**Kick-off: brushless AC servo motor for leased machine tools**

Our customer rebuilds small milling machines and lathes and leases them out. Lessees run the feed axes hard, crash them and leave them wet with coolant. The customer wants one feed motor for every machine, 5,000 a year. The drives stay in their cabinets, so the motor must suit them.

**Performance**
- 3.2 Nm continuous, 12 Nm peak, 3,000 rpm, about 1 kW, from a 600 V DC link.
- 300 N radially at the middle of the shaft end, 100 N axially.
- 20,000 hours between bearing changes.
- Air up to 40 °C, coolant mist and chips: IP64 with the plugs on.

**Interfaces**
- Flange IEC FF100: spigot 80 j6 × 3 mm, four 7 mm holes on a 100 mm circle, M6 screws put in from behind.
- Shaft end 14 k6 × 30 mm, key 5 × 5 × 20 mm.
- Two M23 cable plugs, each 28 mm across, for power and signals; a third M23 plug, 12-pin, for position.
- The drive reads three switched rotor-position tracks at 15 V, a three-phase speed voltage of about 40 V at 3,000 rpm, a thermistor line, and 2,500 lines a turn at 5 V.

**Room and mass**
- 105 mm wide, 90 mm above the shaft axis and 300 mm behind the mounting face, without plugs and cables.
- 7.5 kg at most, since one fitter changes it inside the machine.

**Service**
- The position sensor is what crashes break most. A fitter must change it in 15 minutes, with the motor on the machine and no readjustment of the drive.

**Money and shop**
- Works cost 450 euros, sensors included.
- We are a motor works with machining and winding shops. Tooling money stops at 300,000 euros, and the winding room can spare 40 minutes a motor.

**Design reasoning**

**What the numbers ask for**

Three load cases size the motor: 3.2 Nm continuously in 40 °C air, 12 Nm in bursts, and 300 N on the shaft end. The room behind the flange and the mass limit the active length. The drives settle the signals, so I can't merge the sensors into one.

**Torque within 300 mm**

| Choice | Option | Result |
|---|---|---|
| Magnets | Ferrite, at best 0.4 T in the gap | Stack grows from 90 to 164 mm, motor to 329 mm: too long |
| | Neodymium | Loses about 12 % of its field by 130 °C, so copper loss rises by over a quarter |
| | **Samarium-cobalt** | Loses about 4 %; dearer, but keeps the short stack |
| Frame | Iron housing | 1.25 kg more: 7.95 kg, too heavy |
| | Die-cast aluminium tube | Another large die; 0.8° of draft over 119 mm takes 1.7 mm a side |
| | **Extruded aluminium tube, cast ends** | Cheap die, no draft in the stack's seat |
| Position sensor | Built inside the motor | A change opens the motor |
| | **Added on behind** | Comes off alone; uses 50 of the 300 mm |
| Winding | 18 coils in two layers | Twice the coils to insert |
| | **Nine coils in one layer** | Suits the winding room's 40 minutes |

The stator is 80 mm outside, 46 mm in the bore and 90 mm long, with 18 slots. The six-pole rotor is 45 mm over its glass band, which leaves 0.5 mm to run in. Each phase has 264 turns. With 0.73 T expected in the gap and 9 % lost to skew and tile gaps, the torque constant is 4 × 264 × 0.73 × 0.09 × 0.023 × 0.91 = 1.45 Nm/A.

- Continuous: 3.2 / 1.45 = 2.2 A.
- Peak: 12 / 1.45 = 8.3 A.
- Voltage at 3,000 rpm: 1.45 × 314 = 455 V, which leaves 145 V of the link for resistance and control.

Teeth 3.8 mm wide carry 0.73 × 8.0 / 3.8 = 1.5 T. The stack is skewed by one slot pitch, 20°, because the slots' pull on the magnets repeats at that angle.

**Heat**

At stall the hot winding loses about 77 W. At 3.2 Nm and 3,000 rpm I estimate 130 W and a winding at 123 to 132 °C, still to be tested. So insulation is class F throughout, with a 140 °C thermistor in each phase.

The stack is shrunk into the housing, 0.14 mm tight. Between 20 and 105 °C aluminium outgrows steel by 80 × 11.5e-6 × 85 = 0.078 mm. The loosest pair starts at 0.082 mm, so it just holds at 105 °C, but not at the 116 °C that the housing may reach: that takes 0.088 mm. A 3 mm dowel fixes the stack's angle and backs up the fit.

**The shaft and its bearings**

A 6203 is fixed at the drive end, where the load is; a 6201 floats at the rear against a wave washer of 50 N. They stand 130.5 mm apart, and the 300 N acts 33.5 mm ahead of the front one.

- Rear bearing: 300 × 33.5 / 130.5 = 77 N.
- Front bearing: 300 + 77 = 377 N, with up to 150 N axially.
- Front bearing life: the load counts as 0.56 × 377 + 2 × 150 = 511 N, so (9,500 / 511)³ million turns, about 35,000 hours at 3,000 rpm.

At the output keyway, counting only the 11 mm circle of sound metal, 3 Nm of bending and 12 Nm of torque give 83 MPa. Tripled for the keyway's notch, that is 249 MPa; quenched and tempered 42CrMo4 endures about 400 MPa of reversed bending.

A steel keeper plate clamps the front outer ring, and a circlip holds the inner ring against the shaft's collar. The shaft therefore stays put under 100 N either way.

**Three signals, one adjustment**

A small six-pole magnet ring behind the rear bearing serves two sensors. Around it sits an 18-slot tachometer stator; facing its end are three Hall latches 40° apart, which is 120 electrical degrees. Stator and Hall board share one carrier, so turning the carrier times both together. Keys, tabs and pins clock the magnet ring to the rotor and the winding to the housing, so little is left to trim.

The encoder is a bought 58 mm unit with its own bearings, ordered for 100 °C because I expect 84 to 89 °C there. A bellows coupling drives it and three clamps hold it. Since the Hall board does the commutation, a new encoder needs no timing; only the machine's reference point moves with its index mark.

**Pieces and processes at 5,000 a year**

| Piece | Material | Process | What it asks of the shape |
|---|---|---|---|
| Front shield, rear shield, rear cover | A380 | Die-cast, turned, drilled | Draft, cored lobes, 0.5 mm of stock on turned faces |
| Housing | 6063-T6 | Extruded, sawn, bored | One section from end to end |
| Stator, rotor and tachometer sheets | M400-50A, 0.5 mm | Progressive dies, bonded by baking varnish | Notches and tabs cut with the outline |
| Shaft | 42CrMo4 | Turned, milled, seal track hardened, ground | Steps that fall toward both ends |
| Balancing plates | Brass | Turned | Plain rings |
| Tachometer hub | 11SMnPb30 | Turned, broached | Through keyway |
| Tachometer carrier | 6061-T6 | Turned from tube, broached | Seat and pilot in one chucking |
| Tie screws | 23MnB4 | Headed, thread rolled | Shank at rolling diameter |
| Bearing keeper | C45 | Stamped, tapped | Flat ring |
| Rating plate | 5052-H32 | Stamped | Flat sheet |
| Hall board | FR4 | Etched, soldered | Round, with a lead hole |

In each casting the register and the bearing or encoder seat are turned in one chucking, which keeps them concentric. Encoder, coupling, bearings, seals, magnets and connectors are bought.

**Corners, seals and wires**

The body is 92 mm square with 16 mm recesses along its corners, so M6 screws can be driven from behind. Their heads pass the recess walls with 0.35 mm to spare.

O-rings close both shield joints, the cover, the encoder seat and the connector feet. A greased fluororubber seal with a dust lip closes the shaft, and copper washers seal the keeper screws.

The connectors stand 30 mm apart, which leaves 2 mm between two 28 mm plugs. Phase leads of 0.75 mm² pass a window in the rear shield. They keep a service loop, so the inserts can be soldered outside their barrels. Thermistor wires run in a sleeve of their own.

**Assembly and service**

1. Stack, wind and impregnate the stator; shrink the housing over it at 160 °C.
2. Press core and balancing plates onto the shaft; bond, band and balance.
3. Press on both bearings, the front one already in its shield. Fit the circlip through the empty seal seat and guide the rotor in.
4. Add the rear shield and four M5 tie screws.
5. Fit hub, tachometer, Hall board and connectors. Hold the rotor with direct current, turn the carrier until one track switches, and lock it.
6. Add coupling, cover and encoder; press in the shaft seal, then the output key.

To change an encoder, the fitter takes out one plug in the cover, turns the shaft until the coupling screw stands behind it, loosens that screw and releases three clamps. A bearing change is a workshop job, because the leads pass through the rear shield and the carrier must be timed again.

**Check against the brief**

| Target | Verdict |
|---|---|
| 3.2 Nm continuous at 3,000 rpm | To be tested; the winding's estimate is as little as 8 K below the thermistors' trip |
| 12 Nm peak | 8.3 A by calculation; to be tested |
| 600 V link | Met at 3.2 Nm: 455 V at 3,000 rpm, plus about 35 V in the hot winding; 12 Nm at that speed would take some 587 V and isn't shown to be within reach, until the winding's inductance and the drive's own voltage drop are worked out |
| 300 N radial, 100 N axial | Met by calculation: 249 MPa at the shaft's keyway against about 400 MPa; 377 N and 150 N on the front bearing, good for 35,000 hours |
| 20,000 hours | Fatigue life 35,000 hours; grease life when hot to be tested |
| IP64 | To be tested, with plugs on; the dowel's hole relies on its press fit |
| Flange, shaft end, plugs | Met; the spigot is turned to +0.012/−0.007 mm, as a lower limit of −0.009 mm would miss j6 by 0.002 mm on the loose side |
| Drive signals | Provided; tachometer voltage to be tested |
| 105 mm wide | Met: 94 mm over the rating plate's rivets |
| 90 mm above the axis | Met: 79 mm |
| 300 mm behind the face | Met: 255 mm with the cable gland |
| 7.5 kg | Met by estimate: 6.7 kg |
| Sensor change in 15 minutes | To be timed, in heat-proof gloves; the drive needs no readjustment, but the machine's reference point must be set again |
| 450 euros, 300,000 euros of tooling | Not costed; served by the extruded housing, stamped sheets, cast ends and bought encoder |
| 40 minutes of winding | To be timed; served by nine coils |

Two weak spots remain. In 40 °C air at full load I expect the housing at 107 to 116 °C; the loosest shrink fit would let go at about 109 °C and then rely on the dowel. That stays open: before release the housing's bore must be made smaller, or the tolerances of bore and stack narrower, and the housing's stress worked out. The encoder also sits exposed at the rear: that makes it quick to change, and easy to hit. It needs a removable guard, which isn't in the model yet; 45 mm of the length are left for one.

A motor this hot burns bare hands, and a fitter may reach for the encoder straight after a crash. So a hot-surface sign, a yellow triangle 23 mm wide over its rounded corners, is glued to the housing on the side where the cover's plug comes out. The service instructions call for heat-proof gloves, in which the encoder change must also be timed.

design.py (build123d, millimetres) builds the pieces and their assembly, and ends with product, the parts list, where each made piece names the folder of its shop programs. Its other words: bodies: what moves as one, the first standing still; joins: how the copies of a body hold; joints: a tree, each at 0 in the pose drawn; after: joints that move first; flexible: thin and springy; cables: drawn only; order: each copy with the way it comes from, and how far; show: about six seconds of the product at work; along: threaded on before the wire is fixed; carries: the load of its use; yearly: how many are made in a year; spec: the ratings, loads, sizes and flows of such a product; drives: what moves each axis; harnesses: wires and cables with their ends, holds and runs, cut to length; tolerances: datums, sizes and fits that matter, by piece. Part 1 of 3:

FILE: design.py
"""Brushless AC servo motor, 92 mm frame: 3.2 Nm, 3000 rpm, six poles, with tachometer, Hall board and add-on encoder.

Round pieces are built about their own Z, which lies along +X in the product. Sizes named ..._X count from the flange face.
"""
import math
from functools import cache

from build123d import *


# Frame
WIDTH = 92
AXIS_Z = WIDTH / 2
FLAT_W, FLAT_R, RECESS_R = 60, 2.5, 3.5
FRONT_L, HOUSING_L, REAR_L, COVER_L = 25, 119, 38, 23
HOUSING_X = FRONT_L
REAR_X = HOUSING_X + HOUSING_L
COVER_X = REAR_X + REAR_L
END_X = COVER_X + COVER_L
DRAFT, RIB_DRAFT, CORE_DRAFT, CAST_R = 0.8, 3, 1.8, 0.6
STOCK, LEAD_IN = 0.5, 0.5
REGISTER_D, REGISTER_L, REGISTER_PLAY = 82, 5, 0.04
CAVITY_D = 78.6
CORD, GLAND_DEEP, GLAND_L = 1.5, 1.15, 2  # O-rings, squeezed 23 %
LOBE_INSIDE = REGISTER_D / 2 + GLAND_DEEP + 0.2
TIE_AT, TIE_HOLE_D = (40, 24), 5.5
TIE_THREAD, TIE_L, TIE_THREAD_L, TIE_SHANK_D, TIE_HEAD, TIE_SOCKET = 5, 155, 14, 4.48, (8.5, 5), (4, 2.8)  # the tips stay 2 under the flange face
TIE_BOSS_D, TIE_BOSS_X = 11.4, 10.5
LOBE_WALL, LOBE_R, LOBE_RIB, LOBE_PIN_D, LOBE_PIN_AT = 2, 1.9, 2, 4, (16.3, 41.6)  # coring of the lobes
UNDER_FOOT_D, UNDER_FOOT_L, UNDER_FOOT_AT = 5, 22, (26, 36.7)
PITCH = {2.5: 0.45, 3: 0.5, 4: 0.7, 5: 0.8, 6: 1}

# Front shield: flange IEC 60072 FF100, spigot 80 j6
FLANGE_W, FLANGE_T, FLANGE_CORNER_D, FLANGE_BLEND = WIDTH - 0.1, 8, 122, 2.5
SPIGOT_D, SPIGOT_L = 80, 3
BOLT_CIRCLE, BOLT_HOLE_D = 100, 7
BOLT_SEAT_D, BOLT_SEAT_X = 12.5, FLANGE_T - 0.3  # spot faces for M6 screws ISO 4762 on washers ISO 7089
DISH_D, DISH_FLOOR_D, DISH_X = 70, 66, 4
SEAL_D, SEAL_W, SEAL_LIP_D, SEAL_PRESS = 28, 7, 25.5, 0.15  # DIN 3760
FRONT_BEARING = (17, 40, 12, 24.4)  # 6203: bore, outside, width, inner ring
FRONT_BEARING_X = 12.5
KEEPER_X = FRONT_BEARING_X + FRONT_BEARING[2]
HUB_FACE_X = KEEPER_X - 0.15  # even the narrowest outer ring stands proud, so that the keeper clamps it
KEEPER_D, KEEPER_BORE, KEEPER_T = 58, 34, 3.04
KEEPER_PILOT_D, KEEPER_PILOT_X = KEEPER_D + 0.2, KEEPER_X + 2  # turned in the four ribs
KEEPER_CIRCLE, KEEPER_POCKET_D = 49, 6.3
KEEPER_HOLE_D, KEEPER_SEAT_X, COPPER_T = 3.4, 8, 0.5  # copper washers seal the screws
KEEPER_SCREW_X = KEEPER_SEAT_X - COPPER_T
FRONT_WALL_X, FRONT_HUB_D, FRONT_RIB_W = 7, 46, 3.4

# Rating plate, DIN 825, and label
PLATE_L, PLATE_H, PLATE_T, PLATE_R, PLATE_X, PLATE_UP = 74, 26, 0.46, 1, 64, 14
RIVET_D, RIVET_RIDGE_D, RIVET_L, RIVET_SPAN, RIVET_HOLE_DEEP, PLATE_HOLE_D = 2, 2.15, 4, 65, 4.5, 2.2
LABEL_D, LABEL_T, LABEL_X = 20, 0.1, 14
SIGN_W, SIGN_R, SIGN_T, SIGN_X = 25, 1.5, 0.1, 126  # hot-surface sign, on the side of the access plug

# Stator: 18 slots, skewed one slot pitch; nine coils of 88 turns of 0.56 wire in star; all insulation class F
SHEET_T, SHEETS = 0.5, 180
STACK_X, STACK_L = 47, SHEETS * SHEET_T
STACK_END_X = STACK_X + STACK_L
STATOR_D, STATOR_BORE = 80, 46
SHRINK = 0.14  # half of it is left with the housing at 105 C
HOUSING_RAW_D = 78.5
SLOTS, POLES = 18, 6
SLOT_PITCH = 360 / SLOTS
SKEW = SLOT_PITCH
TOOTH_W, SLOT_MOUTH, TIP_H, SLOT_TOP_R, SLOT_ROOT_R, SLOT_CORNER = 3.8, 2, 0.8, 25, 34.5, 2.5
STACK_PIN, STACK_PIN_HOLE_D, STACK_PIN_Z, STACK_PIN_TURN = (3, 6), 2.98, 2, 270  # a dowel in the housing clocks the stack
NOTCH_W, NOTCH_R = 3.6, 38.9
LINER_T, LINER_CUFF, RESIN_GAP = 0.2, 2.5, 0.04
WEDGE_T, WEDGE_END_R = 0.25, 26.5  # each leg laps the liner by 3
COIL_SPAN, COIL_TOP_R = 3 * SLOT_PITCH, 25.2
HEAD_NECK, HEAD_RISE, HEAD_W, HEAD_H = 2.6, 7, 4.25, 9.4  # copper fills 45 % of a coil side and 55 % of its pressed head
HEAD_L = HEAD_RISE + HEAD_H
BARRIER_T, BARRIER_LAP, BINDING_Z = 0.25, 1, 1
LINK_W, LINK_H, LINK_PROUD, LINK_INSET = 1, 1.8, 1.1, 1.5
PHASES = {"U": (35.2, 0), "V": (30.7, 2), "W": (26.2, 4)}  # radius of the heads, first slot
NECK_ARCS = {"U": 20, "V": 17.5, "W": 21}  # the wires fan out where they lean over to their layer
PHASE_LEAD_TURN, STAR_TURN = 114, 100
PTC_D, PTC_L, PTC_Z, PTC_OFFSET, PTC_BED_L = 2.5, 7, 8, 0.3, 7
PTC_TURNS = {"U": 93, "V": 49, "W": 54}  # each on the shoulder of a rear head
HEAD_END_X = STACK_END_X + HEAD_L + LINK_PROUD

# Rotor: shaft end DIN 748, 14 k6 x 30, key DIN 6885 A, centre hole DIN 332 M5
END_D, END_L, END_THREAD, END_THREAD_L = 14, 30, 5, 12.5
KEY, KEYWAY_DEEP, KEY_X, KEY_TURN = (5, 5, 20), 3, -15, 140
KEY_PRESS = 0.03  # keyways P9
FRONT_CENTRE_D, REAR_CENTRE_D = 7.5, 3
SLEEVE_T, SLEEVE_L, SLEEVE_GRIP = 0.5, 28.5, 0.08
CLIP_D, CLIP_T, CLIP_GROOVE_W = 16.2, 1, 1.1  # DIN 471
COLLAR_D, CORE_SEAT_D, CORE_PRESS, REAR_COLLAR_D = 23, 20, 0.04, 17  # s5 under the core and both balancing plates
CORE_D, RIDGE = 38.4, (1.6, 1)
CORE_KEYWAY_W, CORE_KEYWAY_R = 5, 8.6  # in line with both keys, under a north pole
TAB_PLAY, TAB_GAP = 0.1, 0.2  # beside and over a sheet's tab in its keyway
MAGNET_T, MAGNET_ARC, TILES, TILE_GAP, BAND_T = 3, 54, 4, 0.2, 0.3
TILE_PITCH = STACK_L / TILES
JOURNAL_PRESS, HUB_PLAY = 0.005, 0.02  # k5 under the bearings and k6 on the shaft end; f7 in the hub
BALANCE_D, BALANCE_T, BALANCE_BORE = 44, 4, CORE_SEAT_D  # half of the grip is left at 110 C
REAR_BEARING = (12, 32, 10, 18.4)  # 6201
REAR_BEARING_X = REAR_X
HUB_X = REAR_BEARING_X + REAR_BEARING[2]
WAVE_D, WAVE_BORE, WAVE_T, WAVE_H, WAVES = 31.4, 26.5, 0.35, 1.5, 3  # free height 3

# Rear shield
WALL_X, WALL_T, REAR_HUB_D, WALL_HOLE_D = 157.5, 3, 39, 25
WINDOW_R, WINDOW_W, WINDOW_ARC = 30, 13, 72  # lead window under the connectors
TIE_HEAD_X, TIE_POCKET_D, REAR_LOBE_Z = 157, 8.8, 24
POST_TURNS, POST_W, POST_SCREW_R = (30, 150, 270), 8, 31.8
EARTH_TURN, EARTH_R, EARTH_X = 200, 33, 174
LOCK_BORE, LOCK_D, LOCK_T, LOCK_TEETH = 4.3, 8, 0.5, 8  # DIN 6797 A
SEAT_H = 45.2
SOCKET_X, SOCKET_Y = 158, 15  # two M23 cable plugs, 28 across, stand 2 apart
PORT_D, PORT_DEEP, POST_SPOT_D = 16, 17, 10
FOOT_THREAD_L, FOOT_DRILL_L = 4.3, 5.1  # blind and flat-bottomed, as they lie outside the O-ring
COVER_THREAD_L, POST_THREAD_L, EARTH_THREAD_L = 8, 7, 9
CLAMP_BITE = 0.2  # by which a clamped rim stands proud

# Tachometer and Hall board
TACHO_X, TACHO_SHEETS = 165, 12
TACHO_L = TACHO_SHEETS * SHEET_T
TACHO_D, TACHO_BORE, TACHO_TOOTH_W, TACHO_MOUTH, TACHO_HEAD_L = 46, 25, 3, 0.8, 3.3
TACHO_SLOT = (13.5, 19, 1)  # radii of top, root and corners; nine coils of 260 turns give 40 V at 3000 rpm
TACHO_TURN = SKEW / 2  # its slots are in line with the middle of the motor's
TACHO_LINER_T, TACHO_CUFF = 0.15, 0.9
CARRIER_KEYWAY_W, CARRIER_KEYWAY_R = 3, 24.2
CARRIER_D, CARRIER_BORE, CARRIER_L, CARRIER_FLANGE_D, CARRIER_FLANGE_T = 54, 43, 13, 58, 4
CARRIER_THREAD_L, GLUE_GAP = 5.5, 0.05
BOARD_X = TACHO_X + CARRIER_L
BOARD_D, BOARD_BORE, BOARD_T = 56, 17, 1.6
BOARD_HOLE_D, BOARD_SCREW_R, BOARD_SCREW_TURNS = 2.7, 24.25, (90, 210, 330)
LEAD_HOLE_D, LEAD_HOLE_R, LEAD_HOLE_TURN = 5, 16.5, 205
LOOM_D, LOOM_R, LOOM_TURN, LEAD_CLIP_T, LEAD_CLIP_L = 3.2, 31, 76, 0.8, 3
SOCKET_R, J1_TURN, J2_TURN = 17.5, 30, 150
HALL_R, HALL_TURNS = 11, (320, 280, 240)  # they switch 30 electrical degrees after the zeros of U, W and V
RING_D, RING_SEAT_D, RING_X, RING_L = 24, 18, 164, 11.5
RING_PIN, RING_PIN_DEEP, RING_PIN_Z, RING_PIN_TURN = (1.5, 4), 2, 1.4, 150  # clocks the ring by a notch between two poles
NUT_X = RING_X + RING_L
HUB_BORE, HUB_NOSE_D, HUB_COLLAR_D, HUB_COLLAR_T = 10, 17, 21, 2
HUB_KEY, HUB_KEYWAY_DEEP, HUB_KEYWAY_R, HUB_KEY_X = (3, 3, 12), 1.8, 6.4, 164
NUT_THREAD, NUT_PITCH, RELIEF_X, RELIEF_D, RELIEF_W = 8, 1, 173.5, 6.5, 2
STUB_D, STUB_X, SHAFT_END_X = 6, 180, 186.5

# Rear cover and encoder: 58 mm synchro flange
COVER_INSET = 0.6
COVER_REGISTER_D, COVER_CAVITY_D, COVER_WALL_T = 80, 77, 4
COVER_SCREW_AT, COVER_SCREW_X, COVER_HOLE_D, COVER_POCKET_D = (23.5, 39.5), 185.5, 4.5, 7.5
ENCODER_D, ENCODER_L, CAP_T = 58, 41, 1.2
ENCODER_SPIGOT_D, ENCODER_SPIGOT_L, ENCODER_RIM, ENCODER_GROOVE_D, ENCODER_SHAFT_L = 50, 4, 3, 53, 10
CAP_Z, ENCODER_HUB_Z, DISC_Z, ENCODER_BOARD_Z = 8, 16, 20, 26
ENCODER_BEARING = (6, 15, 5, 8.8)
CLAMP_R, CLAMP_D, CLAMP_H, CLAMP_TURNS = 33, 12, 5, (90, 210, 330)
COUPLING_D, COUPLING_L, COUPLING_HUB_L, COUPLING_X, COUPLING_SCREW_R = 15, 19, 6, 180.5, 5
ACCESS_X, ACCESS_THREAD = COUPLING_X + COUPLING_L - COUPLING_HUB_L / 2, 4
CLAMP_THREAD_L, ACCESS_POCKET_D, ACCESS_SEAT, ACCESS_DEEP = 7, 8.5, 3.5, 12
OUTLET_AT, OUTLET_L, CABLE_D = (-14, 9), 9, 6

# M23 x 1 connectors
FOOT_W, FOOT_T, FOOT_HOLES = 25, 2.5, 19.8
TOWER_D, TOWER_H, TOWER_BORE = 24.5, 34, 17
NECK_WAY, FOOT_RING_D = (11.5, 17), 19
BARREL_H, BARREL_Z, BARREL_L, BARREL_BORE, M23 = 21, 16, 18, 19.5, 23
INSERT_Z, INSERT_L, CONTACT_TAIL, CONTACT_L = 5, 5, 2, 13.5
INSERT_KEY, INSERT_RING = (2, 1.8, 11), (18.3, 20.4, 0.7)
KNURL_R, KNURL_L, KNURLS = 11.9, 10, 48
PLUG_L, PLUG_AT, PLUG_HEADING, PLUG_TILT = 56, (150, -140, 11.2), 55, 12


# ---------------------------------------------------------------- sketches and cutters

def polar(r, turn):
    return r * math.cos(math.radians(turn)), r * math.sin(math.radians(turn))


def four(u, v):
    """A place mirrored into all four quarters."""
    return [(u, v), (-u, v), (-u, -v), (u, -v)]


def radial(r, turn, z):
    """A plane r from the axis that faces outward."""
    return Plane(origin=(*polar(r, turn), z), x_dir=(0, 0, 1), z_dir=(*polar(1, turn), 0))


def outline(*corners, plane=Plane.XY):
    """A polygon through corners (u, v) or (u, v, radius)."""
    with BuildSketch(plane) as sketch:
        Polygon(*[c[:2] for c in corners], align=None)
        for u, v, radius in (c for c in corners if len(c) == 3):
            fillet(sketch.vertices().sort_by_distance((u, v, 0))[0], radius)
    return sketch.sketch


def half(*corners):
    """Half the section of a round piece: corners (radius, z)."""
    return outline(*corners, plane=Plane.XZ)


def ring_section(bore, outside, z0, z1, edge=0):
    a, b = bore / 2, outside / 2
    if not edge:
        return half((a, z0), (b, z0), (b, z1), (a, z1))
    return half((a, z0 + edge), (a + edge, z0), (b - edge, z0), (b, z0 + edge), (b, z1 - edge), (b - edge, z1), (a + edge, z1), (a, z1 - edge))


def ring(bore, outside, length, edge=0):
    with BuildPart() as part:
        revolve(ring_section(bore, outside, 0, length, edge), Axis.Z)
    return part.part


def drill_point(d):
    return d / 2 / math.tan(math.radians(59))


def drill_depth(thread, depth):
    """Full depth of the tap drill under a blind thread."""
    return depth + 3 * PITCH[thread]


def tapped(thread, depth):
    """The room of a blind tapped hole, from the origin down Z."""
    core, bottom = thread - PITCH[thread], drill_depth(thread, depth)
    with BuildPart() as part:
        revolve(half((0, 0), (thread / 2, 0), (thread / 2, -depth), (core / 2, -depth), (core / 2, -bottom), (0, -bottom - drill_point(core))), Axis.Z)
    return part.part


def slope(length, angle=CORE_DRAFT):
    return abs(length) * math.tan(math.radians(angle))


def drafted(d, z0, z1, angle=CORE_DRAFT):
    """A boss or core pin, d across at z0 and narrowing toward z1."""
    with BuildPart() as part:
        revolve(half((0, z0), (d / 2, z0), (d / 2 - slope(z1 - z0, angle), z1), (0, z1)), Axis.Z)
    return part.part


def body_corners(inset=0):
    """The cross-shaped outline that housing, shields and cover share."""
    a, b = WIDTH / 2 - inset, FLAT_W / 2 - inset
    corners = [(a, b, FLAT_R), (b, b, RECESS_R), (b, a, FLAT_R)]
    for _ in range(3):
        corners += [(-v, u, r) for u, v, r in corners[-3:]]
    return corners


def lobe_cores(z0, z1, inside, turns, inset=0):
    """Cores that hollow the two lobes of each side that faces one of turns, outside the radius inside, from their mouths at z0 to z1."""
    out, across = WIDTH / 2 - LOBE_WALL - inset, FLAT_W / 2 - LOBE_WALL - inset
    with BuildSketch(Plane.XY.offset(z0)) as mouth:
        Rectangle(out, across, align=Align.MIN)
        Circle(inside, mode=Mode.SUBTRACT)
        Rectangle(WIDTH, LOBE_RIB, align=Align.MIN, mode=Mode.SUBTRACT)
        offset(amount=-LOBE_R)
        offset(amount=LOBE_R)
    with BuildPart() as core:
        extrude(mouth.sketch.face() if z1 > z0 else -mouth.sketch.face(), abs(z1 - z0), taper=CORE_DRAFT)
        fillet(core.edges().group_by(Axis.Z)[-1 if z1 > z0 else 0], CAST_R)
        mirror(about=Plane.XZ)
    return [Rot(0, 0, turn) * core.part for turn in turns]


def cast_spigot(d, face, end):
    """A spigot as cast: stock, draft and a radius at its root."""
    r, stock = d / 2 + STOCK, math.copysign(STOCK, end - face)
    return half((0, face), (r + 1.2, face), (r + 1.2, face + stock), (r, face + stock, 0.8), (r - slope(end - face), end + stock), (0, end + stock))


def spigot_path(d, face, end):
    """A turned spigot, from its lead-in to the joint face."""
    return [(d / 2 - LEAD_IN, end), (d / 2, end - math.copysign(LEAD_IN, end - face)), (d / 2, face)]


def spigot_cut(d, face, end):
    """What turning takes off a cast joint face and its spigot."""
    inside, beyond = d / 2 - 8, end + math.copysign(1, end - face)
    return half(*spigot_path(d, face, end), (WIDTH, face), (WIDTH, beyond), (inside, beyond), (inside, end))


def register_path(d, face, way):
    """A bored register with its O-ring step, from the mouth inward."""
    r, step = d / 2, d / 2 + GLAND_DEEP
    return [(step + 0.3, face), (step, face + way * 0.3), (step, face + way * GLAND_L), (r, face + way * GLAND_L), (r, face + way * (REGISTER_L + 0.5))]


def register_cut(d, face, way):
    path = register_path(d, face, way)
    return half((0, face), *path, (0, path[-1][1]))


# ---------------------------------------------------------------- frame

@cache
def front_casting():
    top, hub_top, over = FRONT_L + REGISTER_L + STOCK, HUB_FACE_X + STOCK, KEEPER_PILOT_X + 1.5
    cavity, hub, seat = CAVITY_D / 2, FRONT_HUB_D / 2, FRONT_BEARING[1] / 2 - 0.3
    with BuildPart() as part:
        extrude(outline(*body_corners(), plane=Plane.XY.offset(-STOCK)), FRONT_L + 2 * STOCK, taper=DRAFT)
        revolve(ring_section(0, 2 * WIDTH, -STOCK, FLANGE_T), Axis.Z)
        fillet(part.faces().filter_by(Plane.XY).sort_by(Axis.Z)[1].inner_wires()[0].edges(), FLANGE_BLEND)
        with BuildSketch(Plane.XY.offset(-STOCK)) as flange:
            Rectangle(FLANGE_W, FLANGE_W)
            Circle(FLANGE_CORNER_D / 2, mode=Mode.INTERSECT)
            fillet(flange.vertices(), 4)
        extrude(amount=FRONT_L + 2 * STOCK, taper=DRAFT, mode=Mode.INTERSECT)
        revolve(cast_spigot(SPIGOT_D, 0, -SPIGOT_L), Axis.Z)
        revolve(cast_spigot(REGISTER_D, FRONT_L, FRONT_L + REGISTER_L), Axis.Z)
        # Dish in the spigot, and the room round the bearing hub
        revolve(half((0, -SPIGOT_L - 1), (DISH_D / 2, -SPIGOT_L - 1), (DISH_FLOOR_D / 2, DISH_X, 2), (0, DISH_X)), Axis.Z, mode=Mode.SUBTRACT)
        revolve(half((0, top), (cavity, top), (cavity - slope(top - DISH_X), DISH_X, 0.8), (DISH_D / 2 + 1, DISH_X, 0.8), (DISH_FLOOR_D / 2, FRONT_WALL_X, 2),
                     (hub + slope(hub_top - FRONT_WALL_X), FRONT_WALL_X, 1.5), (hub - slope(over - hub_top), over), (0, over)), Axis.Z, mode=Mode.SUBTRACT)
        # Bosses of the keeper screws, and ribs toward the corners
        with PolarLocations(KEEPER_CIRCLE / 2, 4):
            add(drafted(9, FRONT_WALL_X - 1, over))
        fillet([e for e in part.edges(Select.NEW) if e.center().Z < HUB_FACE_X], CAST_R)
        with BuildSketch(Plane.XY.offset(DISH_X)):
            with PolarLocations((hub + cavity) / 2, 4, 45):
                Rectangle(cavity - hub + 3, FRONT_RIB_W)
        extrude(amount=KEEPER_PILOT_X - DISH_X, taper=CORE_DRAFT)
        fillet(part.edges(Select.NEW), CAST_R)
        # Cored seats and holes
        add(drafted(KEEPER_PILOT_D - STOCK, top, hub_top, RIB_DRAFT), mode=Mode.SUBTRACT)
        revolve(half((0, hub_top), (seat, hub_top), (seat - slope(FRONT_BEARING[2]), FRONT_BEARING_X + STOCK, 1), (0, FRONT_BEARING_X + STOCK)), Axis.Z, mode=Mode.SUBTRACT)
        add(drafted(SEAL_D - 0.8, DISH_X, DISH_X + SEAL_W - STOCK, 4), mode=Mode.SUBTRACT)
        add(drafted(SEAL_LIP_D - 0.2, DISH_X, FRONT_BEARING_X + STOCK, 4), mode=Mode.SUBTRACT)
        add(lobe_cores(FRONT_L + STOCK, DISH_X - 1, LOBE_INSIDE, (90, 270), 0.3), mode=Mode.SUBTRACT)
        add(lobe_cores(FRONT_L + STOCK, FRONT_WALL_X - 1, LOBE_INSIDE, (0, 180), 0.3), mode=Mode.SUBTRACT)
        # Bosses in the side lobes carry the threads of the tie screws
        with Locations(*four(*TIE_AT)):
            add(drafted(TIE_BOSS_D, FRONT_WALL_X - 1.5, TIE_BOSS_X, 18))
            add(drafted(3.9, -STOCK, TIE_BOSS_X), mode=Mode.SUBTRACT)
        with PolarLocations(BOLT_CIRCLE / 2, 4, 45):
            add(drafted(BOLT_HOLE_D - 0.6, -STOCK, FLANGE_T, RIB_DRAFT), mode=Mode.SUBTRACT)
    return part.part


SEAL_SEAT = [(SEAL_D / 2 + LEAD_IN, DISH_X), (SEAL_D / 2, DISH_X + LEAD_IN), (SEAL_D / 2, DISH_X + SEAL_W), (SEAL_LIP_D / 2, DISH_X + SEAL_W)]
KEEPER_PILOT = [(KEEPER_PILOT_D / 2 + LEAD_IN, KEEPER_PILOT_X), (KEEPER_PILOT_D / 2, KEEPER_PILOT_X - LEAD_IN), (KEEPER_PILOT_D / 2, HUB_FACE_X)]
FRONT_SEAT = [(FRONT_BEARING[1] / 2 + LEAD_IN, HUB_FACE_X), (FRONT_BEARING[1] / 2, HUB_FACE_X - LEAD_IN), (FRONT_BEARING[1] / 2, FRONT_BEARING_X),
              (KEEPER_BORE / 2, FRONT_BEARING_X), (KEEPER_BORE / 2, FRONT_BEARING_X - 0.5), (SEAL_LIP_D / 2, FRONT_BEARING_X - 0.5)]


def make_front_shield():
    with BuildPart() as part:
        add(front_casting())
        revolve(spigot_cut(SPIGOT_D, 0, -SPIGOT_L), Axis.Z, mode=Mode.SUBTRACT)
        revolve(spigot_cut(REGISTER_D - REGISTER_PLAY, FRONT_L, FRONT_L + REGISTER_L), Axis.Z, mode=Mode.SUBTRACT)
        revolve(half((0, DISH_X), *SEAL_SEAT, *FRONT_SEAT[::-1], *KEEPER_PILOT[::-1], (0, KEEPER_PILOT_X)), Axis.Z, mode=Mode.SUBTRACT)
        with BuildSketch(Plane.XY.offset(BOLT_SEAT_X)):
            with PolarLocations(BOLT_CIRCLE / 2, 4, 45):
                Circle(BOLT_SEAT_D / 2)
        extrude(amount=FRONT_L, mode=Mode.SUBTRACT)
        with BuildSketch():
            with PolarLocations(BOLT_CIRCLE / 2, 4, 45):
                Circle(BOLT_HOLE_D / 2)
            with Locations(*four(*TIE_AT)):
                Circle(TIE_THREAD / 2)
            with PolarLocations(KEEPER_CIRCLE / 2, 4):
                Circle(KEEPER_HOLE_D / 2)
        extrude(amount=KEEPER_X, mode=Mode.SUBTRACT)
        with BuildSketch():
            with PolarLocations(KEEPER_CIRCLE / 2, 4):
                Circle(KEEPER_POCKET_D / 2)
        extrude(amount=KEEPER_SEAT_X, mode=Mode.SUBTRACT)
    return part.part


def make_housing():
    with BuildPart() as part:
        with BuildSketch():
            add(outline(*body_corners()))
            Circle(HOUSING_RAW_D / 2, mode=Mode.SUBTRACT)
            with Locations(*four(*TIE_AT)):
                Circle(TIE_HOLE_D / 2, mode=Mode.SUBTRACT)
        extrude(amount=HOUSING_L)
        # Shrink seat of the stack, down to its shoulder
        revolve(ring_section(0, STATOR_D - SHRINK, STACK_X - HOUSING_X, HOUSING_L), Axis.Z, mode=Mode.SUBTRACT)
        add(drafted(STATOR_D - SHRINK + 2 * LEAD_IN, HOUSING_L - REGISTER_L - 0.5, HOUSING_L - REGISTER_L - 1.5, 45), mode=Mode.SUBTRACT)
        revolve(register_cut(REGISTER_D, 0, 1), Axis.Z, mode=Mode.SUBTRACT)
        revolve(register_cut(REGISTER_D, HOUSING_L, -1), Axis.Z, mode=Mode.SUBTRACT)
        with BuildSketch(Plane.YZ.offset(-WIDTH / 2)):
            with Locations((PLATE_UP, PLATE_X - HOUSING_X)):
                with GridLocations(0, RIVET_SPAN, 1, 2):
                    Circle(RIVET_D / 2)
        extrude(amount=RIVET_HOLE_DEEP, mode=Mode.SUBTRACT)
        with BuildSketch(radial(0, STACK_PIN_TURN, STACK_X + STACK_PIN_Z - HOUSING_X)):
            Circle(STACK_PIN_HOLE_D / 2)
        extrude(amount=WIDTH, mode=Mode.SUBTRACT)
    return part.part


WALL_Z, TIE_SEAT_Z = WALL_X - REAR_X, TIE_HEAD_X - REAR_X
POST_SEAT_Z = TACHO_X - REAR_X
POST_TOP_Z = POST_SEAT_Z + CARRIER_FLANGE_T - CLAMP_BITE
REAR_SEAT_Z = HUB_X + WAVE_H - REAR_X
REAR_SEAT = [(REAR_BEARING[1] / 2 + LEAD_IN, -1), (REAR_BEARING[1] / 2, LEAD_IN - 1), (REAR_BEARING[1] / 2, REAR_SEAT_Z)]
FOOT_SCREWS = [(side * SOCKET_Y + u, SOCKET_X + v) for side in (-1, 1) for u, v in four(FOOT_HOLES / 2, FOOT_HOLES / 2)]


def window_outline():
    with BuildSketch(Plane.XY.offset(WALL_Z - 2)) as sketch:
        with BuildLine(mode=Mode.PRIVATE) as middle:
            CenterArc((0, 0), WINDOW_R, 90 - WINDOW_ARC / 2, WINDOW_ARC)
        SlotArc(middle.edges()[0], WINDOW_W)
    return sketch.sketch


def port_cores():
    """The lead ports, which a slide cores from above."""
    return [Pos(side * SOCKET_Y, 0, SOCKET_X - REAR_X) * Rot(-90, 0, 0) * drafted(PORT_D, WIDTH / 2 + 1, SEAT_H - PORT_DEEP, RIB_DRAFT) for side in (-1, 1)]


@cache
def rear_casting():
    """Without its lead ports."""
    front, top, floor = -REGISTER_L - STOCK, REAR_L + STOCK, WALL_Z + WALL_T
    cavity, hub, seat, room = CAVITY_D / 2, REAR_HUB_D / 2, REAR_BEARING[1] / 2 - 0.3, COVER_REGISTER_D / 2 - 0.3
    with BuildPart() as part:
        extrude(outline(*body_corners(), plane=Plane.XY.offset(-STOCK)), REAR_L + 2 * STOCK, taper=DRAFT)
        revolve(cast_spigot(REGISTER_D, 0, -REGISTER_L), Axis.Z)
        # Room for the winding head, and the feedback cavity behind the wall
        revolve(half((0, front), (cavity, front), (cavity - slope(WALL_Z - front), WALL_Z, 1.5), (hub + slope(WALL_Z + 1), WALL_Z, 1.5), (hub, -1),
                     (seat, -1), (seat - slope(REAR_SEAT_Z), REAR_SEAT_Z - STOCK, 1), (WALL_HOLE_D / 2 + 0.2, REAR_SEAT_Z - STOCK),
                     (WALL_HOLE_D / 2, floor), (0, floor)), Axis.Z, mode=Mode.SUBTRACT)
        revolve(half((0, top), (room, top), (room - slope(top - floor), floor, 1), (0, floor)), Axis.Z, mode=Mode.SUBTRACT)
        extrude(window_outline(), WALL_T + 2, dir=(0, 0, 1), taper=RIB_DRAFT, mode=Mode.SUBTRACT)
        # Posts of the tachometer, and the earth boss
        with BuildSketch(Plane.XY.offset(floor - 1)):
            with Locations(*[Rot(0, 0, a) * Pos(POST_SCREW_R + 1.5, 0) for a in POST_TURNS]):
                RectangleRounded(17, POST_W, 2)
        extrude(amount=POST_TOP_Z + STOCK - floor + 1, taper=RIB_DRAFT)
        fillet(part.edges(Select.NEW), CAST_R)
        with BuildSketch(Plane.XY.offset(floor - 1)):
            with Locations(Rot(0, 0, EARTH_TURN) * Pos(EARTH_R + 2.5, 0)):
                RectangleRounded(13, 9.5, 2.5)
        extrude(amount=EARTH_X - REAR_X + STOCK - floor + 1, taper=CORE_DRAFT)
        fillet(part.edges(Select.NEW), CAST_R)
        # Cored lobes
        with Locations(*four(*TIE_AT)):
            add(drafted(TIE_HOLE_D - 0.4, -STOCK, TIE_SEAT_Z + STOCK), mode=Mode.SUBTRACT)
        add(lobe_cores(top, TIE_SEAT_Z + STOCK, LOBE_INSIDE, (0, 180), 0.3), mode=Mode.SUBTRACT)
        add(lobe_cores(-STOCK, TIE_SEAT_Z - 5, LOBE_INSIDE, (0, 180)), mode=Mode.SUBTRACT)
        add(lobe_cores(-STOCK, REAR_LOBE_Z, LOBE_INSIDE, (270,)), mode=Mode.SUBTRACT)
        with Locations(*four(*UNDER_FOOT_AT)[:2]):
            add(drafted(UNDER_FOOT_D, -STOCK, UNDER_FOOT_L), mode=Mode.SUBTRACT)
        with Locations(*four(*LOBE_PIN_AT)):
            add(drafted(LOBE_PIN_D, top, REAR_LOBE_Z + 1.5), mode=Mode.SUBTRACT)
        with Locations(*four(*COVER_SCREW_AT)):
            add(drafted(3, top, REAR_L - COVER_THREAD_L), mode=Mode.SUBTRACT)
    return part.part


def make_rear_shield():
    seat = Plane(origin=(0, SEAT_H, 0), x_dir=(1, 0, 0), z_dir=(0, 1, 0))
    with BuildPart() as part:
        add(rear_casting())
        revolve(spigot_cut(REGISTER_D - REGISTER_PLAY, 0, -REGISTER_L), Axis.Z, mode=Mode.SUBTRACT)
        revolve(half((0, -1), *REAR_SEAT, (0, REAR_SEAT_Z)), Axis.Z, mode=Mode.SUBTRACT)
        split(bisect_by=Plane.XY.offset(REAR_L), keep=Keep.BOTTOM)
        revolve(register_cut(COVER_REGISTER_D, REAR_L, -1), Axis.Z, mode=Mode.SUBTRACT)
        revolve(ring_section(0, CARRIER_FLANGE_D, POST_SEAT_Z, REAR_L), Axis.Z, mode=Mode.SUBTRACT)
        with Locations(*[(u, v, REAR_L) for u, v in four(*TIE_AT)]):
            CounterBoreHole(TIE_HOLE_D / 2, TIE_POCKET_D / 2, COVER_X - TIE_HEAD_X)
        with Locations(*[(u, v, REAR_L) for u, v in four(*COVER_SCREW_AT)]):
            add(tapped(4, COVER_THREAD_L), mode=Mode.SUBTRACT)
        with Locations(*[(*polar(POST_SCREW_R, a), POST_TOP_Z) for a in POST_TURNS]):
            Cylinder(POST_SPOT_D / 2, 1, align=(Align.CENTER, Align.CENTER, Align.MIN), mode=Mode.SUBTRACT)
            add(tapped(3, POST_THREAD_L), mode=Mode.SUBTRACT)
        with Locations((*polar(EARTH_R, EARTH_TURN), EARTH_X - REAR_X)):
            Cylinder(POST_SPOT_D / 2, 1, align=(Align.CENTER, Align.CENTER, Align.MIN), mode=Mode.SUBTRACT)  # bare seat of the earth lug
            add(tapped(4, EARTH_THREAD_L), mode=Mode.SUBTRACT)
        # Seat, ports and threads of the two connectors
        split(bisect_by=seat, keep=Keep.BOTTOM)
        add(port_cores(), mode=Mode.SUBTRACT)
        with Locations(*[seat * Pos(y, REAR_X - x) for y, x in FOOT_SCREWS]):
            CounterBoreHole((3 - PITCH[3]) / 2, 3 / 2, FOOT_THREAD_L, FOOT_DRILL_L)
    return part.part


COVER_SEAT_Z = COVER_SCREW_X - COVER_X


@cache
def cover_casting():
    front, top, floor = -REGISTER_L - STOCK, COVER_L + STOCK, COVER_L - COVER_WALL_T
    cavity, seat = COVER_CAVITY_D / 2, ENCODER_SPIGOT_D / 2 - 0.3
    with BuildPart() as part:
        extrude(outline(*body_corners(COVER_INSET), plane=Plane.XY.offset(-STOCK)), COVER_L + 2 * STOCK, taper=DRAFT)
        revolve(cast_spigot(COVER_REGISTER_D, 0, -REGISTER_L), Axis.Z)
        revolve(half((0, front), (cavity, front), (cavity - slope(floor - front), floor, 1), (seat, floor), (seat - 0.4, top), (0, top)), Axis.Z, mode=Mode.SUBTRACT)
        with Locations(*[polar(CLAMP_R, a) for a in CLAMP_TURNS]):
            add(drafted(6.6, floor + 1, floor - 7, RIB_DRAFT))
        fillet(part.edges(Select.NEW), CAST_R)
        add(lobe_cores(-STOCK, floor + 1, LOBE_INSIDE - 1, (0, 180), COVER_INSET), mode=Mode.SUBTRACT)
        add(lobe_cores(top, COVER_SEAT_Z + STOCK, cavity + LOBE_WALL, (90, 270), COVER_INSET + 0.3), mode=Mode.SUBTRACT)
        with Locations(*four(*COVER_SCREW_AT)):
            add(drafted(4.1, -STOCK, COVER_SEAT_Z + STOCK), mode=Mode.SUBTRACT)
    return part.part


def make_rear_cover():
    with BuildPart() as part:
        add(cover_casting())
        revolve(spigot_cut(COVER_REGISTER_D - REGISTER_PLAY, 0, -REGISTER_L), Axis.Z, mode=Mode.SUBTRACT)
        split(bisect_by=Plane.XY.offset(COVER_L), keep=Keep.BOTTOM)
        revolve(register_cut(ENCODER_SPIGOT_D, COVER_L, -1), Axis.Z, mode=Mode.SUBTRACT)
        with Locations(*[(u, v, COVER_L) for u, v in four(*COVER_SCREW_AT)]):
            CounterBoreHole(COVER_HOLE_D / 2, COVER_POCKET_D / 2, COVER_L - COVER_SEAT_Z)
        with Locations(*[(*polar(CLAMP_R, a), COVER_L) for a in CLAMP_TURNS]):
            add(tapped(3, CLAMP_THREAD_L), mode=Mode.SUBTRACT)
        # Way for the key to the coupling's rear clamp screw
        with Locations(Plane.YZ.offset(WIDTH / 2) * Pos(COUPLING_SCREW_R, ACCESS_X - COVER_X)):
            CounterBoreHole(ACCESS_THREAD / 2, ACCESS_POCKET_D / 2, ACCESS_SEAT, ACCESS_DEEP)
    return part.part


def make_tie_screw():
    (head, high), shank, r = TIE_HEAD, TIE_SHANK_D / 2, TIE_THREAD / 2
    with BuildPart() as part:
        revolve(half((0, -TIE_L), (r, -TIE_L), (r, TIE_THREAD_L - TIE_L), (shank, TIE_THREAD_L - TIE_L), (shank, 0), (head / 2, 0),
                     (head / 2, high - LEAD_IN), (head / 2 - LEAD_IN, high), (0, high)), Axis.Z)
        with BuildSketch(Plane.XY.offset(high)):
            RegularPolygon(TIE_SOCKET[0] / 2, 6, major_radius=False)
        extrude(amount=-TIE_SOCKET[1], mode=Mode.SUBTRACT)
    return part.part


def make_bearing_keeper():
    with BuildPart() as part:
        with BuildSketch():
            Circle(KEEPER_D / 2)
            Circle(KEEPER_BORE / 2, mode=Mode.SUBTRACT)
            with PolarLocations(KEEPER_CIRCLE / 2, 4):
                Circle(3 / 2, mode=Mode.SUBTRACT)
        extrude(amount=KEEPER_T)
    return part.part


def make_rating_plate():
    with BuildPart() as part:
        with BuildSketch():
            RectangleRounded(PLATE_L, PLATE_H, PLATE_R)
            with GridLocations(RIVET_SPAN, 0, 2, 1):
                Circle(PLATE_HOLE_D / 2, mode=Mode.SUBTRACT)
        extrude(amount=PLATE_T)
    return part.part


def make_dot_label():
    return ring(0, LABEL_D, LABEL_T)


def make_hot_sign():
    """A warning triangle with its tip along Y."""
    with BuildPart() as part:
        extrude(outline(*[(*polar(SIGN_W / math.sqrt(3), a), SIGN_R) for a in (90, 210, 330)]), SIGN_T)
    return part.part


# ---------------------------------------------------------------- stator

def skew_at(z):
    return SKEW * z / STACK_L


def slot_half_width(r, inset=0, tooth=TOOTH_W):
    """Between teeth with parallel flanks."""
    half_pitch = math.radians(SLOT_PITCH / 2)
    return r * math.tan(half_pitch) - (tooth / 2 + inset) / math.cos(half_pitch)


def slot_wall(top, inset=0):
    """Both flanks and the root of the slot that lies along X."""
    root = SLOT_ROOT_R - inset
    a, b = slot_half_width(top, inset), slot_half_width(root, inset)
    return [(top, -a), (root, -b, SLOT_CORNER - inset), (root, b, SLOT_CORNER - inset), (top, a)]


def slot_corners():
    inside, tip, mouth = STATOR_BORE / 2 - 1, STATOR_BORE / 2 + TIP_H, SLOT_MOUTH / 2
    return [(inside, -mouth), (tip, -mouth), *slot_wall(SLOT_TOP_R), (tip, mouth), (inside, mouth)]


NOTCH_TURN = STACK_PIN_TURN - skew_at(STACK_PIN_Z)
NOTCH = [(STATOR_D / 2 + 0.3, -NOTCH_W / 2), (STATOR_D / 2 + 0.3, NOTCH_W / 2), (NOTCH_R, NOTCH_W / 2, 0.3), (NOTCH_R, -NOTCH_W / 2, 0.3)]


def make_stator_sheet():
    """The notch behind one tooth takes the skewing bar, and then the housing's dowel."""
    with BuildPart() as part:
        with BuildSketch():
            Circle(STATOR_D / 2)
            Circle(STATOR_BORE / 2, mode=Mode.SUBTRACT)
            add(outline(*NOTCH), rotation=NOTCH_TURN, mode=Mode.SUBTRACT)
            slot = outline(*slot_corners())
            with PolarLocations(0, SLOTS):
                add(slot, mode=Mode.SUBTRACT)
        extrude(amount=SHEET_T)
    return part.part


def through_slot(section, beyond):
    """A section carried along the skewed slot, and a little beyond both ends of the stack."""
    length = STACK_L + 2 * beyond
    start = Pos(0, 0, -beyond) * Rot(0, 0, skew_at(-beyond)) * section.face()
    return Solid.extrude_linear_with_rotation(start, (0, 0, -beyond), (0, 0, length), skew_at(length))


def slot_room(inset):
    """The slot behind its mouth, less inset all round."""
    with BuildSketch() as sketch:
        add(outline(*slot_corners()[1:-1]))
        offset(amount=-inset, kind=Kind.INTERSECTION)
    return sketch.sketch


COIL_INSET = 2 * RESIN_GAP + LINER_T


def make_slot_liner():
    """Runs up under both tooth tips to the mouth."""
    with BuildSketch() as section:
        add(slot_room(RESIN_GAP))
        add(slot_room(RESIN_GAP + LINER_T), mode=Mode.SUBTRACT)
        Rectangle(2 * SLOT_TOP_R, SLOT_MOUTH, mode=Mode.SUBTRACT)
    with BuildPart() as part:
        add(through_slot(section.sketch, LINER_CUFF))
    return part.part


def make_slot_wedge():
    """A U-shaped cap that shuts the mouth; its legs lie inside the liner."""
    with BuildSketch() as section:
        add(slot_room(COIL_INSET))
        add(slot_room(COIL_INSET + WEDGE_T), mode=Mode.SUBTRACT)
        Rectangle(2 * WEDGE_END_R, STATOR_D, mode=Mode.INTERSECT)
    with BuildPart() as part:
        add(through_slot(section.sketch, LINER_CUFF))
    return part.part


def coil_side():
    """The wires in one slot."""
    a = slot_half_width(COIL_TOP_R, COIL_INSET + WEDGE_T + 2 * RESIN_GAP)
    return outline((COIL_TOP_R, -a, 0.6), *slot_wall(COIL_TOP_R, COIL_INSET)[1:3], (COIL_TOP_R, a, 0.6))


def coil_head(radius, spread):
    """From the end of two coil sides, which lie to both sides of X, over to the phase's own layer and round."""
    arc = COIL_SPAN + spread + 0.2
    with BuildSketch(Plane.XY.offset(HEAD_RISE)) as neck:
        Circle(radius + HEAD_W / 2 - 0.01)
        Circle(radius - HEAD_W / 2 + 0.01, mode=Mode.SUBTRACT)
        Polygon((0, 0), polar(WIDTH, -spread / 2), polar(WIDTH, spread / 2), align=None, mode=Mode.INTERSECT)
        fillet(neck.vertices(), 0.6)
    with BuildPart() as part:
        revolve(Rot(0, 0, -arc / 2) * ring_section(2 * radius - HEAD_W, 2 * radius + HEAD_W, HEAD_RISE, HEAD_L), Axis.Z, arc)
        fillet(part.edges().filter_by(GeomType.LINE).group_by(Axis.Z)[-1], 7)
        fillet([e for e in part.edges() if e.center().Z > HEAD_RISE + 0.1 and abs(e.length - HEAD_W) > 0.01], 0.6)
        for turn in (-COIL_SPAN / 2, COIL_SPAN / 2):
            loft([Pos(0, 0, HEAD_NECK) * Rot(0, 0, turn) * coil_side().face(), Rot(0, 0, turn) * neck.sketch.face()], ruled=True)
    return part.part


def phase_winding(phase):
    """Three coils in series; a sleeved link runs round the rear head from the lead to the star point."""
    radius, first = PHASES[phase]
    side, head = through_slot(coil_side(), HEAD_NECK), coil_head(radius, NECK_ARCS[phase])
    with BuildPart() as coil:
        add([side, Rot(0, 0, COIL_SPAN) * side])
        add(Rot(0, 0, COIL_SPAN / 2 + skew_at(-HEAD_NECK)) * Rot(180, 0, 0) * head)
        add(Pos(0, 0, STACK_L) * Rot(0, 0, COIL_SPAN / 2 + skew_at(STACK_L + HEAD_NECK)) * head)
    with BuildPart() as part:
        with BuildSketch(Plane.XZ.rotated((0, 0, PHASE_LEAD_TURN - 3))):
            with Locations((radius - LINK_INSET, STACK_L + HEAD_L + LINK_PROUD - LINK_H / 2)):
                RectangleRounded(LINK_W, LINK_H, 0.3)
        revolve(axis=Axis.Z, revolution_arc=366 + STAR_TURN - PHASE_LEAD_TURN)
        with PolarLocations(0, POLES // 2, first * SLOT_PITCH):
            add(coil.part)
        # The outer turns of one head are laid round the phase's thermistor
        with BuildSketch(Plane.XY.offset(STACK_L + PTC_Z - 0.5)):
            with PolarLocations(radius - 0.05, 1, PTC_TURNS[phase]):
                SlotOverall(PTC_BED_L, HEAD_W - 0.25, rotation=90)
        extrude(amount=PTC_L)
        with BuildSketch(Plane.XY.offset(STACK_L + PTC_Z)):
            with PolarLocations(radius + PTC_OFFSET, 1, PTC_TURNS[phase]):
                Circle(PTC_D / 2 + RESIN_GAP)
        extrude(amount=PTC_L + RESIN_GAP, mode=Mode.SUBTRACT)
    return part.part


def make_phase_u_winding():
    return phase_winding("U")


def make_phase_v_winding():
    return phase_winding("V")


def make_phase_w_winding():
    return phase_winding("W")


def head_wrap(phase, start):
    """A strip laid round the outside of one phase's heads, which stands out past their ends."""
    bore = 2 * PHASES[phase][0] + HEAD_W
    return ring(bore, bore + 2 * BARRIER_T, HEAD_L + BARRIER_LAP - start)


# The barriers' tongues, which go down between the coils' necks, are left out
def make_inner_barrier():
    return head_wrap("W", HEAD_RISE)


def make_outer_barrier():
    return head_wrap("V", HEAD_RISE)


def make_head_binding():
    return head_wrap("U", BINDING_Z)


def make_star_splice():
    with BuildPart() as part:
        with BuildSketch():
            SlotOverall(11, 3)
        extrude(amount=1.5)
    return part.part


def make_thermistor():
    with BuildPart() as part:
        revolve(half((0, 0), (PTC_D / 2, 0, 1.2), (PTC_D / 2, PTC_L), (0, PTC_L)), Axis.Z)
    return part.part


# ---------------------------------------------------------------- rotor

SEAT_FRONT_X, SEAT_REAR_X = STACK_X - BALANCE_T, STACK_END_X + BALANCE_T + 1
SHAFT_STEPS = {  # diameter, from, to
    "shaft end": (END_D + JOURNAL_PRESS, -END_L, 0),
    "front journal": (FRONT_BEARING[0] + JOURNAL_PRESS, 0, KEEPER_X),
    "collar": (COLLAR_D, KEEPER_X, SEAT_FRONT_X),
    "core seat": (CORE_SEAT_D + CORE_PRESS, SEAT_FRONT_X, SEAT_REAR_X),
    "rear collar": (REAR_COLLAR_D, SEAT_REAR_X, REAR_BEARING_X),
    "rear journal": (REAR_BEARING[0] + JOURNAL_PRESS, REAR_BEARING_X, HUB_X - 0.5),
    "hub seat": (HUB_BORE - HUB_PLAY, HUB_X - 0.5, RELIEF_X),
    "thread": (NUT_THREAD, RELIEF_X, STUB_X),
    "stub": (STUB_D, STUB_X, SHAFT_END_X)}
KEYWAYS = {  # middle, length, width, radius of the floor; that of the core runs out at the rear
    "shaft end": (KEY_X, KEY[2], KEY[0] - KEY_PRESS, END_D / 2 - KEYWAY_DEEP),
    "core seat": ((STACK_X + SEAT_REAR_X) / 2, SEAT_REAR_X - STACK_X + CORE_KEYWAY_W, CORE_KEYWAY_W, CORE_KEYWAY_R),
    "hub seat": (HUB_KEY_X, HUB_KEY[2], HUB_KEY[0] - KEY_PRESS, HUB_BORE / 2 - HUB_KEYWAY_DEEP)}


def step_path(d, start, end):
    """One step of the shaft as (radius, z), with a lead-in on its free edge."""
    r = d / 2
    if start <= KEEPER_X:
        return [(r - LEAD_IN, start), (r, start + LEAD_IN), (r, end)]
    return [(r, start), (r, end - LEAD_IN), (r - LEAD_IN, end)]


def make_shaft():
    with BuildPart() as part:
        revolve(half((0, -END_L), *[p for step in SHAFT_STEPS.values() for p in step_path(*step)], (0, SHAFT_END_X)), Axis.Z)
        revolve(ring_section(CLIP_D, COLLAR_D, FRONT_BEARING_X - CLIP_GROOVE_W, FRONT_BEARING_X), Axis.Z, mode=Mode.SUBTRACT)
        revolve(ring_section(RELIEF_D, COLLAR_D, RELIEF_X, RELIEF_X + RELIEF_W), Axis.Z, mode=Mode.SUBTRACT)
        for x, length, width, floor in KEYWAYS.values():
            with BuildSketch(Plane.YZ.offset(floor)):
                with Locations((0, x)):
                    SlotOverall(length, width, rotation=90)
            extrude(amount=width, mode=Mode.SUBTRACT)
        add(Pos(0, 0, -END_L) * Rot(180, 0, 0) * tapped(END_THREAD, END_THREAD_L), mode=Mode.SUBTRACT)
        # 60 degree centres
        for d, z, way in ((FRONT_CENTRE_D, -END_L, 1), (REAR_CENTRE_D, SHAFT_END_X, -1)):
            revolve(half((0, z), (d / 2, z), (0, z + way * d / 2 * math.sqrt(3))), Axis.Z, mode=Mode.SUBTRACT)
    return part.part


def make_rotor_sheet():
    with BuildPart() as part:
        with BuildSketch():
            Circle(CORE_D / 2)
            with PolarLocations(CORE_D / 2, POLES, 180 / POLES):  # ridges that space the magnets
                RectangleRounded(2 * RIDGE[1], RIDGE[0], 0.3)
            Circle(CORE_SEAT_D / 2, mode=Mode.SUBTRACT)
            with Locations((CORE_KEYWAY_R + TAB_GAP, 0)):  # tab that clocks the poles on the shaft
                RectangleRounded(3, CORE_KEYWAY_W - TAB_PLAY, 0.3, align=(Align.MIN, Align.CENTER))
        extrude(amount=SHEET_T)
    return part.part


def make_magnet_tile():
    with BuildPart() as part:
        revolve(Rot(0, 0, -MAGNET_ARC / 2) * ring_section(CORE_D + GLUE_GAP, CORE_D + 2 * MAGNET_T, 0, TILE_PITCH - TILE_GAP, 0.3), Axis.Z, MAGNET_ARC)
    return part.part


def make_rotor_band():
    return ring(CORE_D + 2 * MAGNET_T, CORE_D + 2 * (MAGNET_T + BAND_T), STACK_L)


def make_balancing_plate():
    return ring(BALANCE_BORE, BALANCE_D, BALANCE_T, LEAD_IN)

def parallel_key(w, h, length):
    with BuildPart() as part:
        with BuildSketch(Plane.YZ):
            SlotOverall(length, w, rotation=90)
        extrude(amount=h)
    return part.part


def make_shaft_sleeve():
    """Pushed over shaft end and key for transport; pulled off before use."""
    key_top, a = END_D / 2 - KEYWAY_DEEP + KEY[1], KEY[0] / 2
    with BuildPart() as part:
        with BuildSketch(mode=Mode.PRIVATE) as inside:
            Circle((END_D - SLEEVE_GRIP) / 2)
            add(outline(polar(END_D / 2 - SLEEVE_GRIP, -52), (key_top, -a - 0.2), (key_top, a + 0.2), polar(END_D / 2 - SLEEVE_GRIP, 52)))
        with BuildSketch():
            add(inside.sketch)
            offset(amount=SLEEVE_T)
            add(inside.sketch, mode=Mode.SUBTRACT)
        extrude(amount=SLEEVE_L)
    return part.part


def balls(bore, outside):
    """Radius of the ball circle, and of a ball."""
    return (bore + outside) / 4, 0.14 * (outside - bore)


def inner_ring(bore, outside, width, shoulder):
    """With its balls and their cage."""
    circle, ball = balls(bore, outside)
    with BuildPart() as part:
        revolve(ring_section(bore, shoulder, 0, width, 0.3), Axis.Z)
        revolve(ring_section(2 * circle - ball / 2, 2 * circle + ball / 2, (width - 1) / 2, (width + 1) / 2), Axis.Z)
        with Locations((0, 0, width / 2)):
            with PolarLocations(circle, 8, 20):
                Sphere(ball)
    return part.part


def outer_ring(bore, outside, width, shoulder):
    """With its raceway and two shields."""
    circle, ball = balls(bore, outside)
    with BuildPart() as part:
        revolve(ring_section(4 * circle - shoulder, outside, 0, width, 0.3), Axis.Z)
        with Locations((0, 0, width / 2)):
            Torus(circle, ball + 0.02, mode=Mode.SUBTRACT)
        for z in (0.4, width - 0.7):
            revolve(ring_section(shoulder + 0.2, outside - 1, z, z + 0.3), Axis.Z)
    return part.part


def make_circlip():
    with BuildPart() as part:
        with BuildSketch():
            with Locations((-0.4, 0)):
                Circle(CLIP_D / 2 + 1.9)
            with Locations(polar(10, 15), polar(10, -15)):
                Circle(1.9)
                Circle(0.85, mode=Mode.SUBTRACT)
            Circle(CLIP_D / 2, mode=Mode.SUBTRACT)
            with Locations((10, 0)):
                Rectangle(6, 1.6, mode=Mode.SUBTRACT)
        extrude(amount=CLIP_T)
    return part.part


def make_wave_washer():
    # A closed ring, drawn at its fitted height with a hairline gap
    steps = 12 * WAVES
    sections = []
    for k in range(steps + 1):
        z = (WAVE_H - WAVE_T) * (1 - math.cos(2 * math.pi * WAVES * k / steps)) / 2
        sections.append(Rot(0, 0, 358 * k / steps) * ring_section(WAVE_BORE, WAVE_D, z, z + WAVE_T).face())
    with BuildPart() as part:
        loft(sections)
    return part.part


def make_shaft_seal():
    """The room between dust lip and sealing lip is packed with grease; both run on a hardened, plunge-ground track."""
    r, out = FRONT_BEARING[0] / 2, (SEAL_D + SEAL_PRESS) / 2
    with BuildPart() as part:
        revolve(half((r, 0), (out, 0), (out, SEAL_W - 0.4), (out - 0.4, SEAL_W), (out - 1.4, SEAL_W), (out - 1.4, 1.3), (r + 2, 1.3),
                     (r + 2, 5.7), (r + 0.7, 5.7), (r, 5), (r, 4.6), (r + 0.9, 2), (r + 0.9, 1), (r, 0.3)), Axis.Z)
    return part.part


def o_ring(bore):
    with BuildPart() as part:
        Torus((bore + CORD) / 2, CORD / 2)
    return part.part


# ---------------------------------------------------------------- tachometer and Hall board

def tacho_slot_wall(inset=0):
    """Both flanks and the root of the slot that lies along X."""
    top, root, corner = TACHO_SLOT
    top, root, corner = top + inset, root - inset, corner - inset
    a, b = (slot_half_width(r, inset, TACHO_TOOTH_W) for r in (top, root))
    return [(top, -a), (root, -b, corner), (root, b, corner), (top, a)]


def tacho_slot_corners():
    inside, tip, mouth = TACHO_BORE / 2 - 1, TACHO_SLOT[0] - 0.3, TACHO_MOUTH / 2
    return [(inside, -mouth), (tip, -mouth), *tacho_slot_wall(), (tip, mouth), (inside, mouth)]


def make_tacho_sheet():
    with BuildPart() as part:
        with BuildSketch():
            Circle(TACHO_D / 2)
            Circle(TACHO_BORE / 2, mode=Mode.SUBTRACT)
            with Locations((CARRIER_KEYWAY_R - TAB_GAP, 0)):  # tab that clocks the slots to the Hall board
                RectangleRounded(3, CARRIER_KEYWAY_W - TAB_PLAY, 0.3, align=(Align.MAX, Align.CENTER))
            slot = outline(*tacho_slot_corners())
            with PolarLocations(0, SLOTS, TACHO_TURN):
                add(slot, mode=Mode.SUBTRACT)
        extrude(amount=SHEET_T)
    return part.part


def tacho_slot_room(inset):
    return outline(*tacho_slot_wall(inset))


def make_tacho_liner():
    # Its two flaps are folded over each other behind the mouth, and are drawn as one wall
    with BuildPart() as part:
        with BuildSketch(Plane.XY.offset(-TACHO_CUFF)):
            add(tacho_slot_room(RESIN_GAP))
            add(tacho_slot_room(RESIN_GAP + TACHO_LINER_T), mode=Mode.SUBTRACT)
        extrude(amount=TACHO_L + 2 * TACHO_CUFF)
    return part.part


def make_tacho_winding():
    top, root, _ = TACHO_SLOT
    with BuildPart() as part:
        with BuildSketch(Plane.XY.offset(-2)):
            wires = tacho_slot_room(2 * RESIN_GAP + TACHO_LINER_T)
            with PolarLocations(0, SLOTS, TACHO_TURN):
                add(wires)
        extrude(amount=TACHO_L + 4)
        for z0, z1 in ((-1, -TACHO_HEAD_L), (TACHO_L + 1, TACHO_L + TACHO_HEAD_L)):
            revolve(half((top, z0), (root + 0.5, z0), (root + 0.5, z1, 1.5), (top, z1, 1.5)), Axis.Z)
    return part.part


def make_tacho_carrier():
    seat, flange = (TACHO_D + GLUE_GAP) / 2, (CARRIER_FLANGE_D - REGISTER_PLAY) / 2
    with BuildPart() as part:
        revolve(half((seat + LEAD_IN, 0), (flange - LEAD_IN, 0), (flange, LEAD_IN), (flange, CARRIER_FLANGE_T), (CARRIER_D / 2, CARRIER_FLANGE_T),
                     (CARRIER_D / 2, CARRIER_L), (CARRIER_BORE / 2, CARRIER_L), (CARRIER_BORE / 2, TACHO_L), (seat, TACHO_L), (seat, LEAD_IN)), Axis.Z)
        Box(CARRIER_KEYWAY_R, CARRIER_KEYWAY_W, CARRIER_L, align=(Align.MIN, Align.CENTER, Align.MIN), mode=Mode.SUBTRACT)
        with Locations(*[(*polar(BOARD_SCREW_R, a), CARRIER_L) for a in BOARD_SCREW_TURNS]):
            add(tapped(2.5, CARRIER_THREAD_L), mode=Mode.SUBTRACT)
    return part.part


HUB_L, HUB_PIN_Z = NUT_X - HUB_X, RING_X + RING_PIN_Z - HUB_X
HUB_PATH = [(HUB_NOSE_D / 2, 0), (HUB_NOSE_D / 2, RING_X - HUB_X - HUB_COLLAR_T), (HUB_COLLAR_D / 2, RING_X - HUB_X - HUB_COLLAR_T),
            (HUB_COLLAR_D / 2, RING_X - HUB_X), (RING_SEAT_D / 2, RING_X - HUB_X), (RING_SEAT_D / 2, HUB_L - LEAD_IN), (RING_SEAT_D / 2 - LEAD_IN, HUB_L)]


def make_tacho_hub():
    r, pin = HUB_BORE / 2, RING_PIN[0] / 2
    mouth = radial(RING_SEAT_D / 2, RING_PIN_TURN, HUB_PIN_Z)
    with BuildPart() as part:
        revolve(half(*HUB_PATH, (r, HUB_L), (r, LEAD_IN), (r + LEAD_IN, 0)), Axis.Z)
        Box(HUB_KEYWAY_R, HUB_KEY[0], HUB_L, align=(Align.MIN, Align.CENTER, Align.MIN), mode=Mode.SUBTRACT)
        revolve(mouth * half((0, 0), (pin, 0), (pin, -RING_PIN_DEEP), (0, -RING_PIN_DEEP - drill_point(2 * pin))), mouth.location.z_axis, mode=Mode.SUBTRACT)
    return part.part


def make_magnet_ring():
    """A north pole lies along X, in line with one of the rotor's."""
    with BuildPart() as part:
        revolve(ring_section(RING_SEAT_D + GLUE_GAP, RING_D, 0, RING_L, 0.3), Axis.Z)
        with BuildSketch(radial(0, RING_PIN_TURN, 0)):
            SlotCenterToCenter(2 * (RING_PIN_Z + TAB_GAP), RING_PIN[0] + 2 * TAB_PLAY)
        extrude(amount=RING_D, mode=Mode.SUBTRACT)
    return part.part
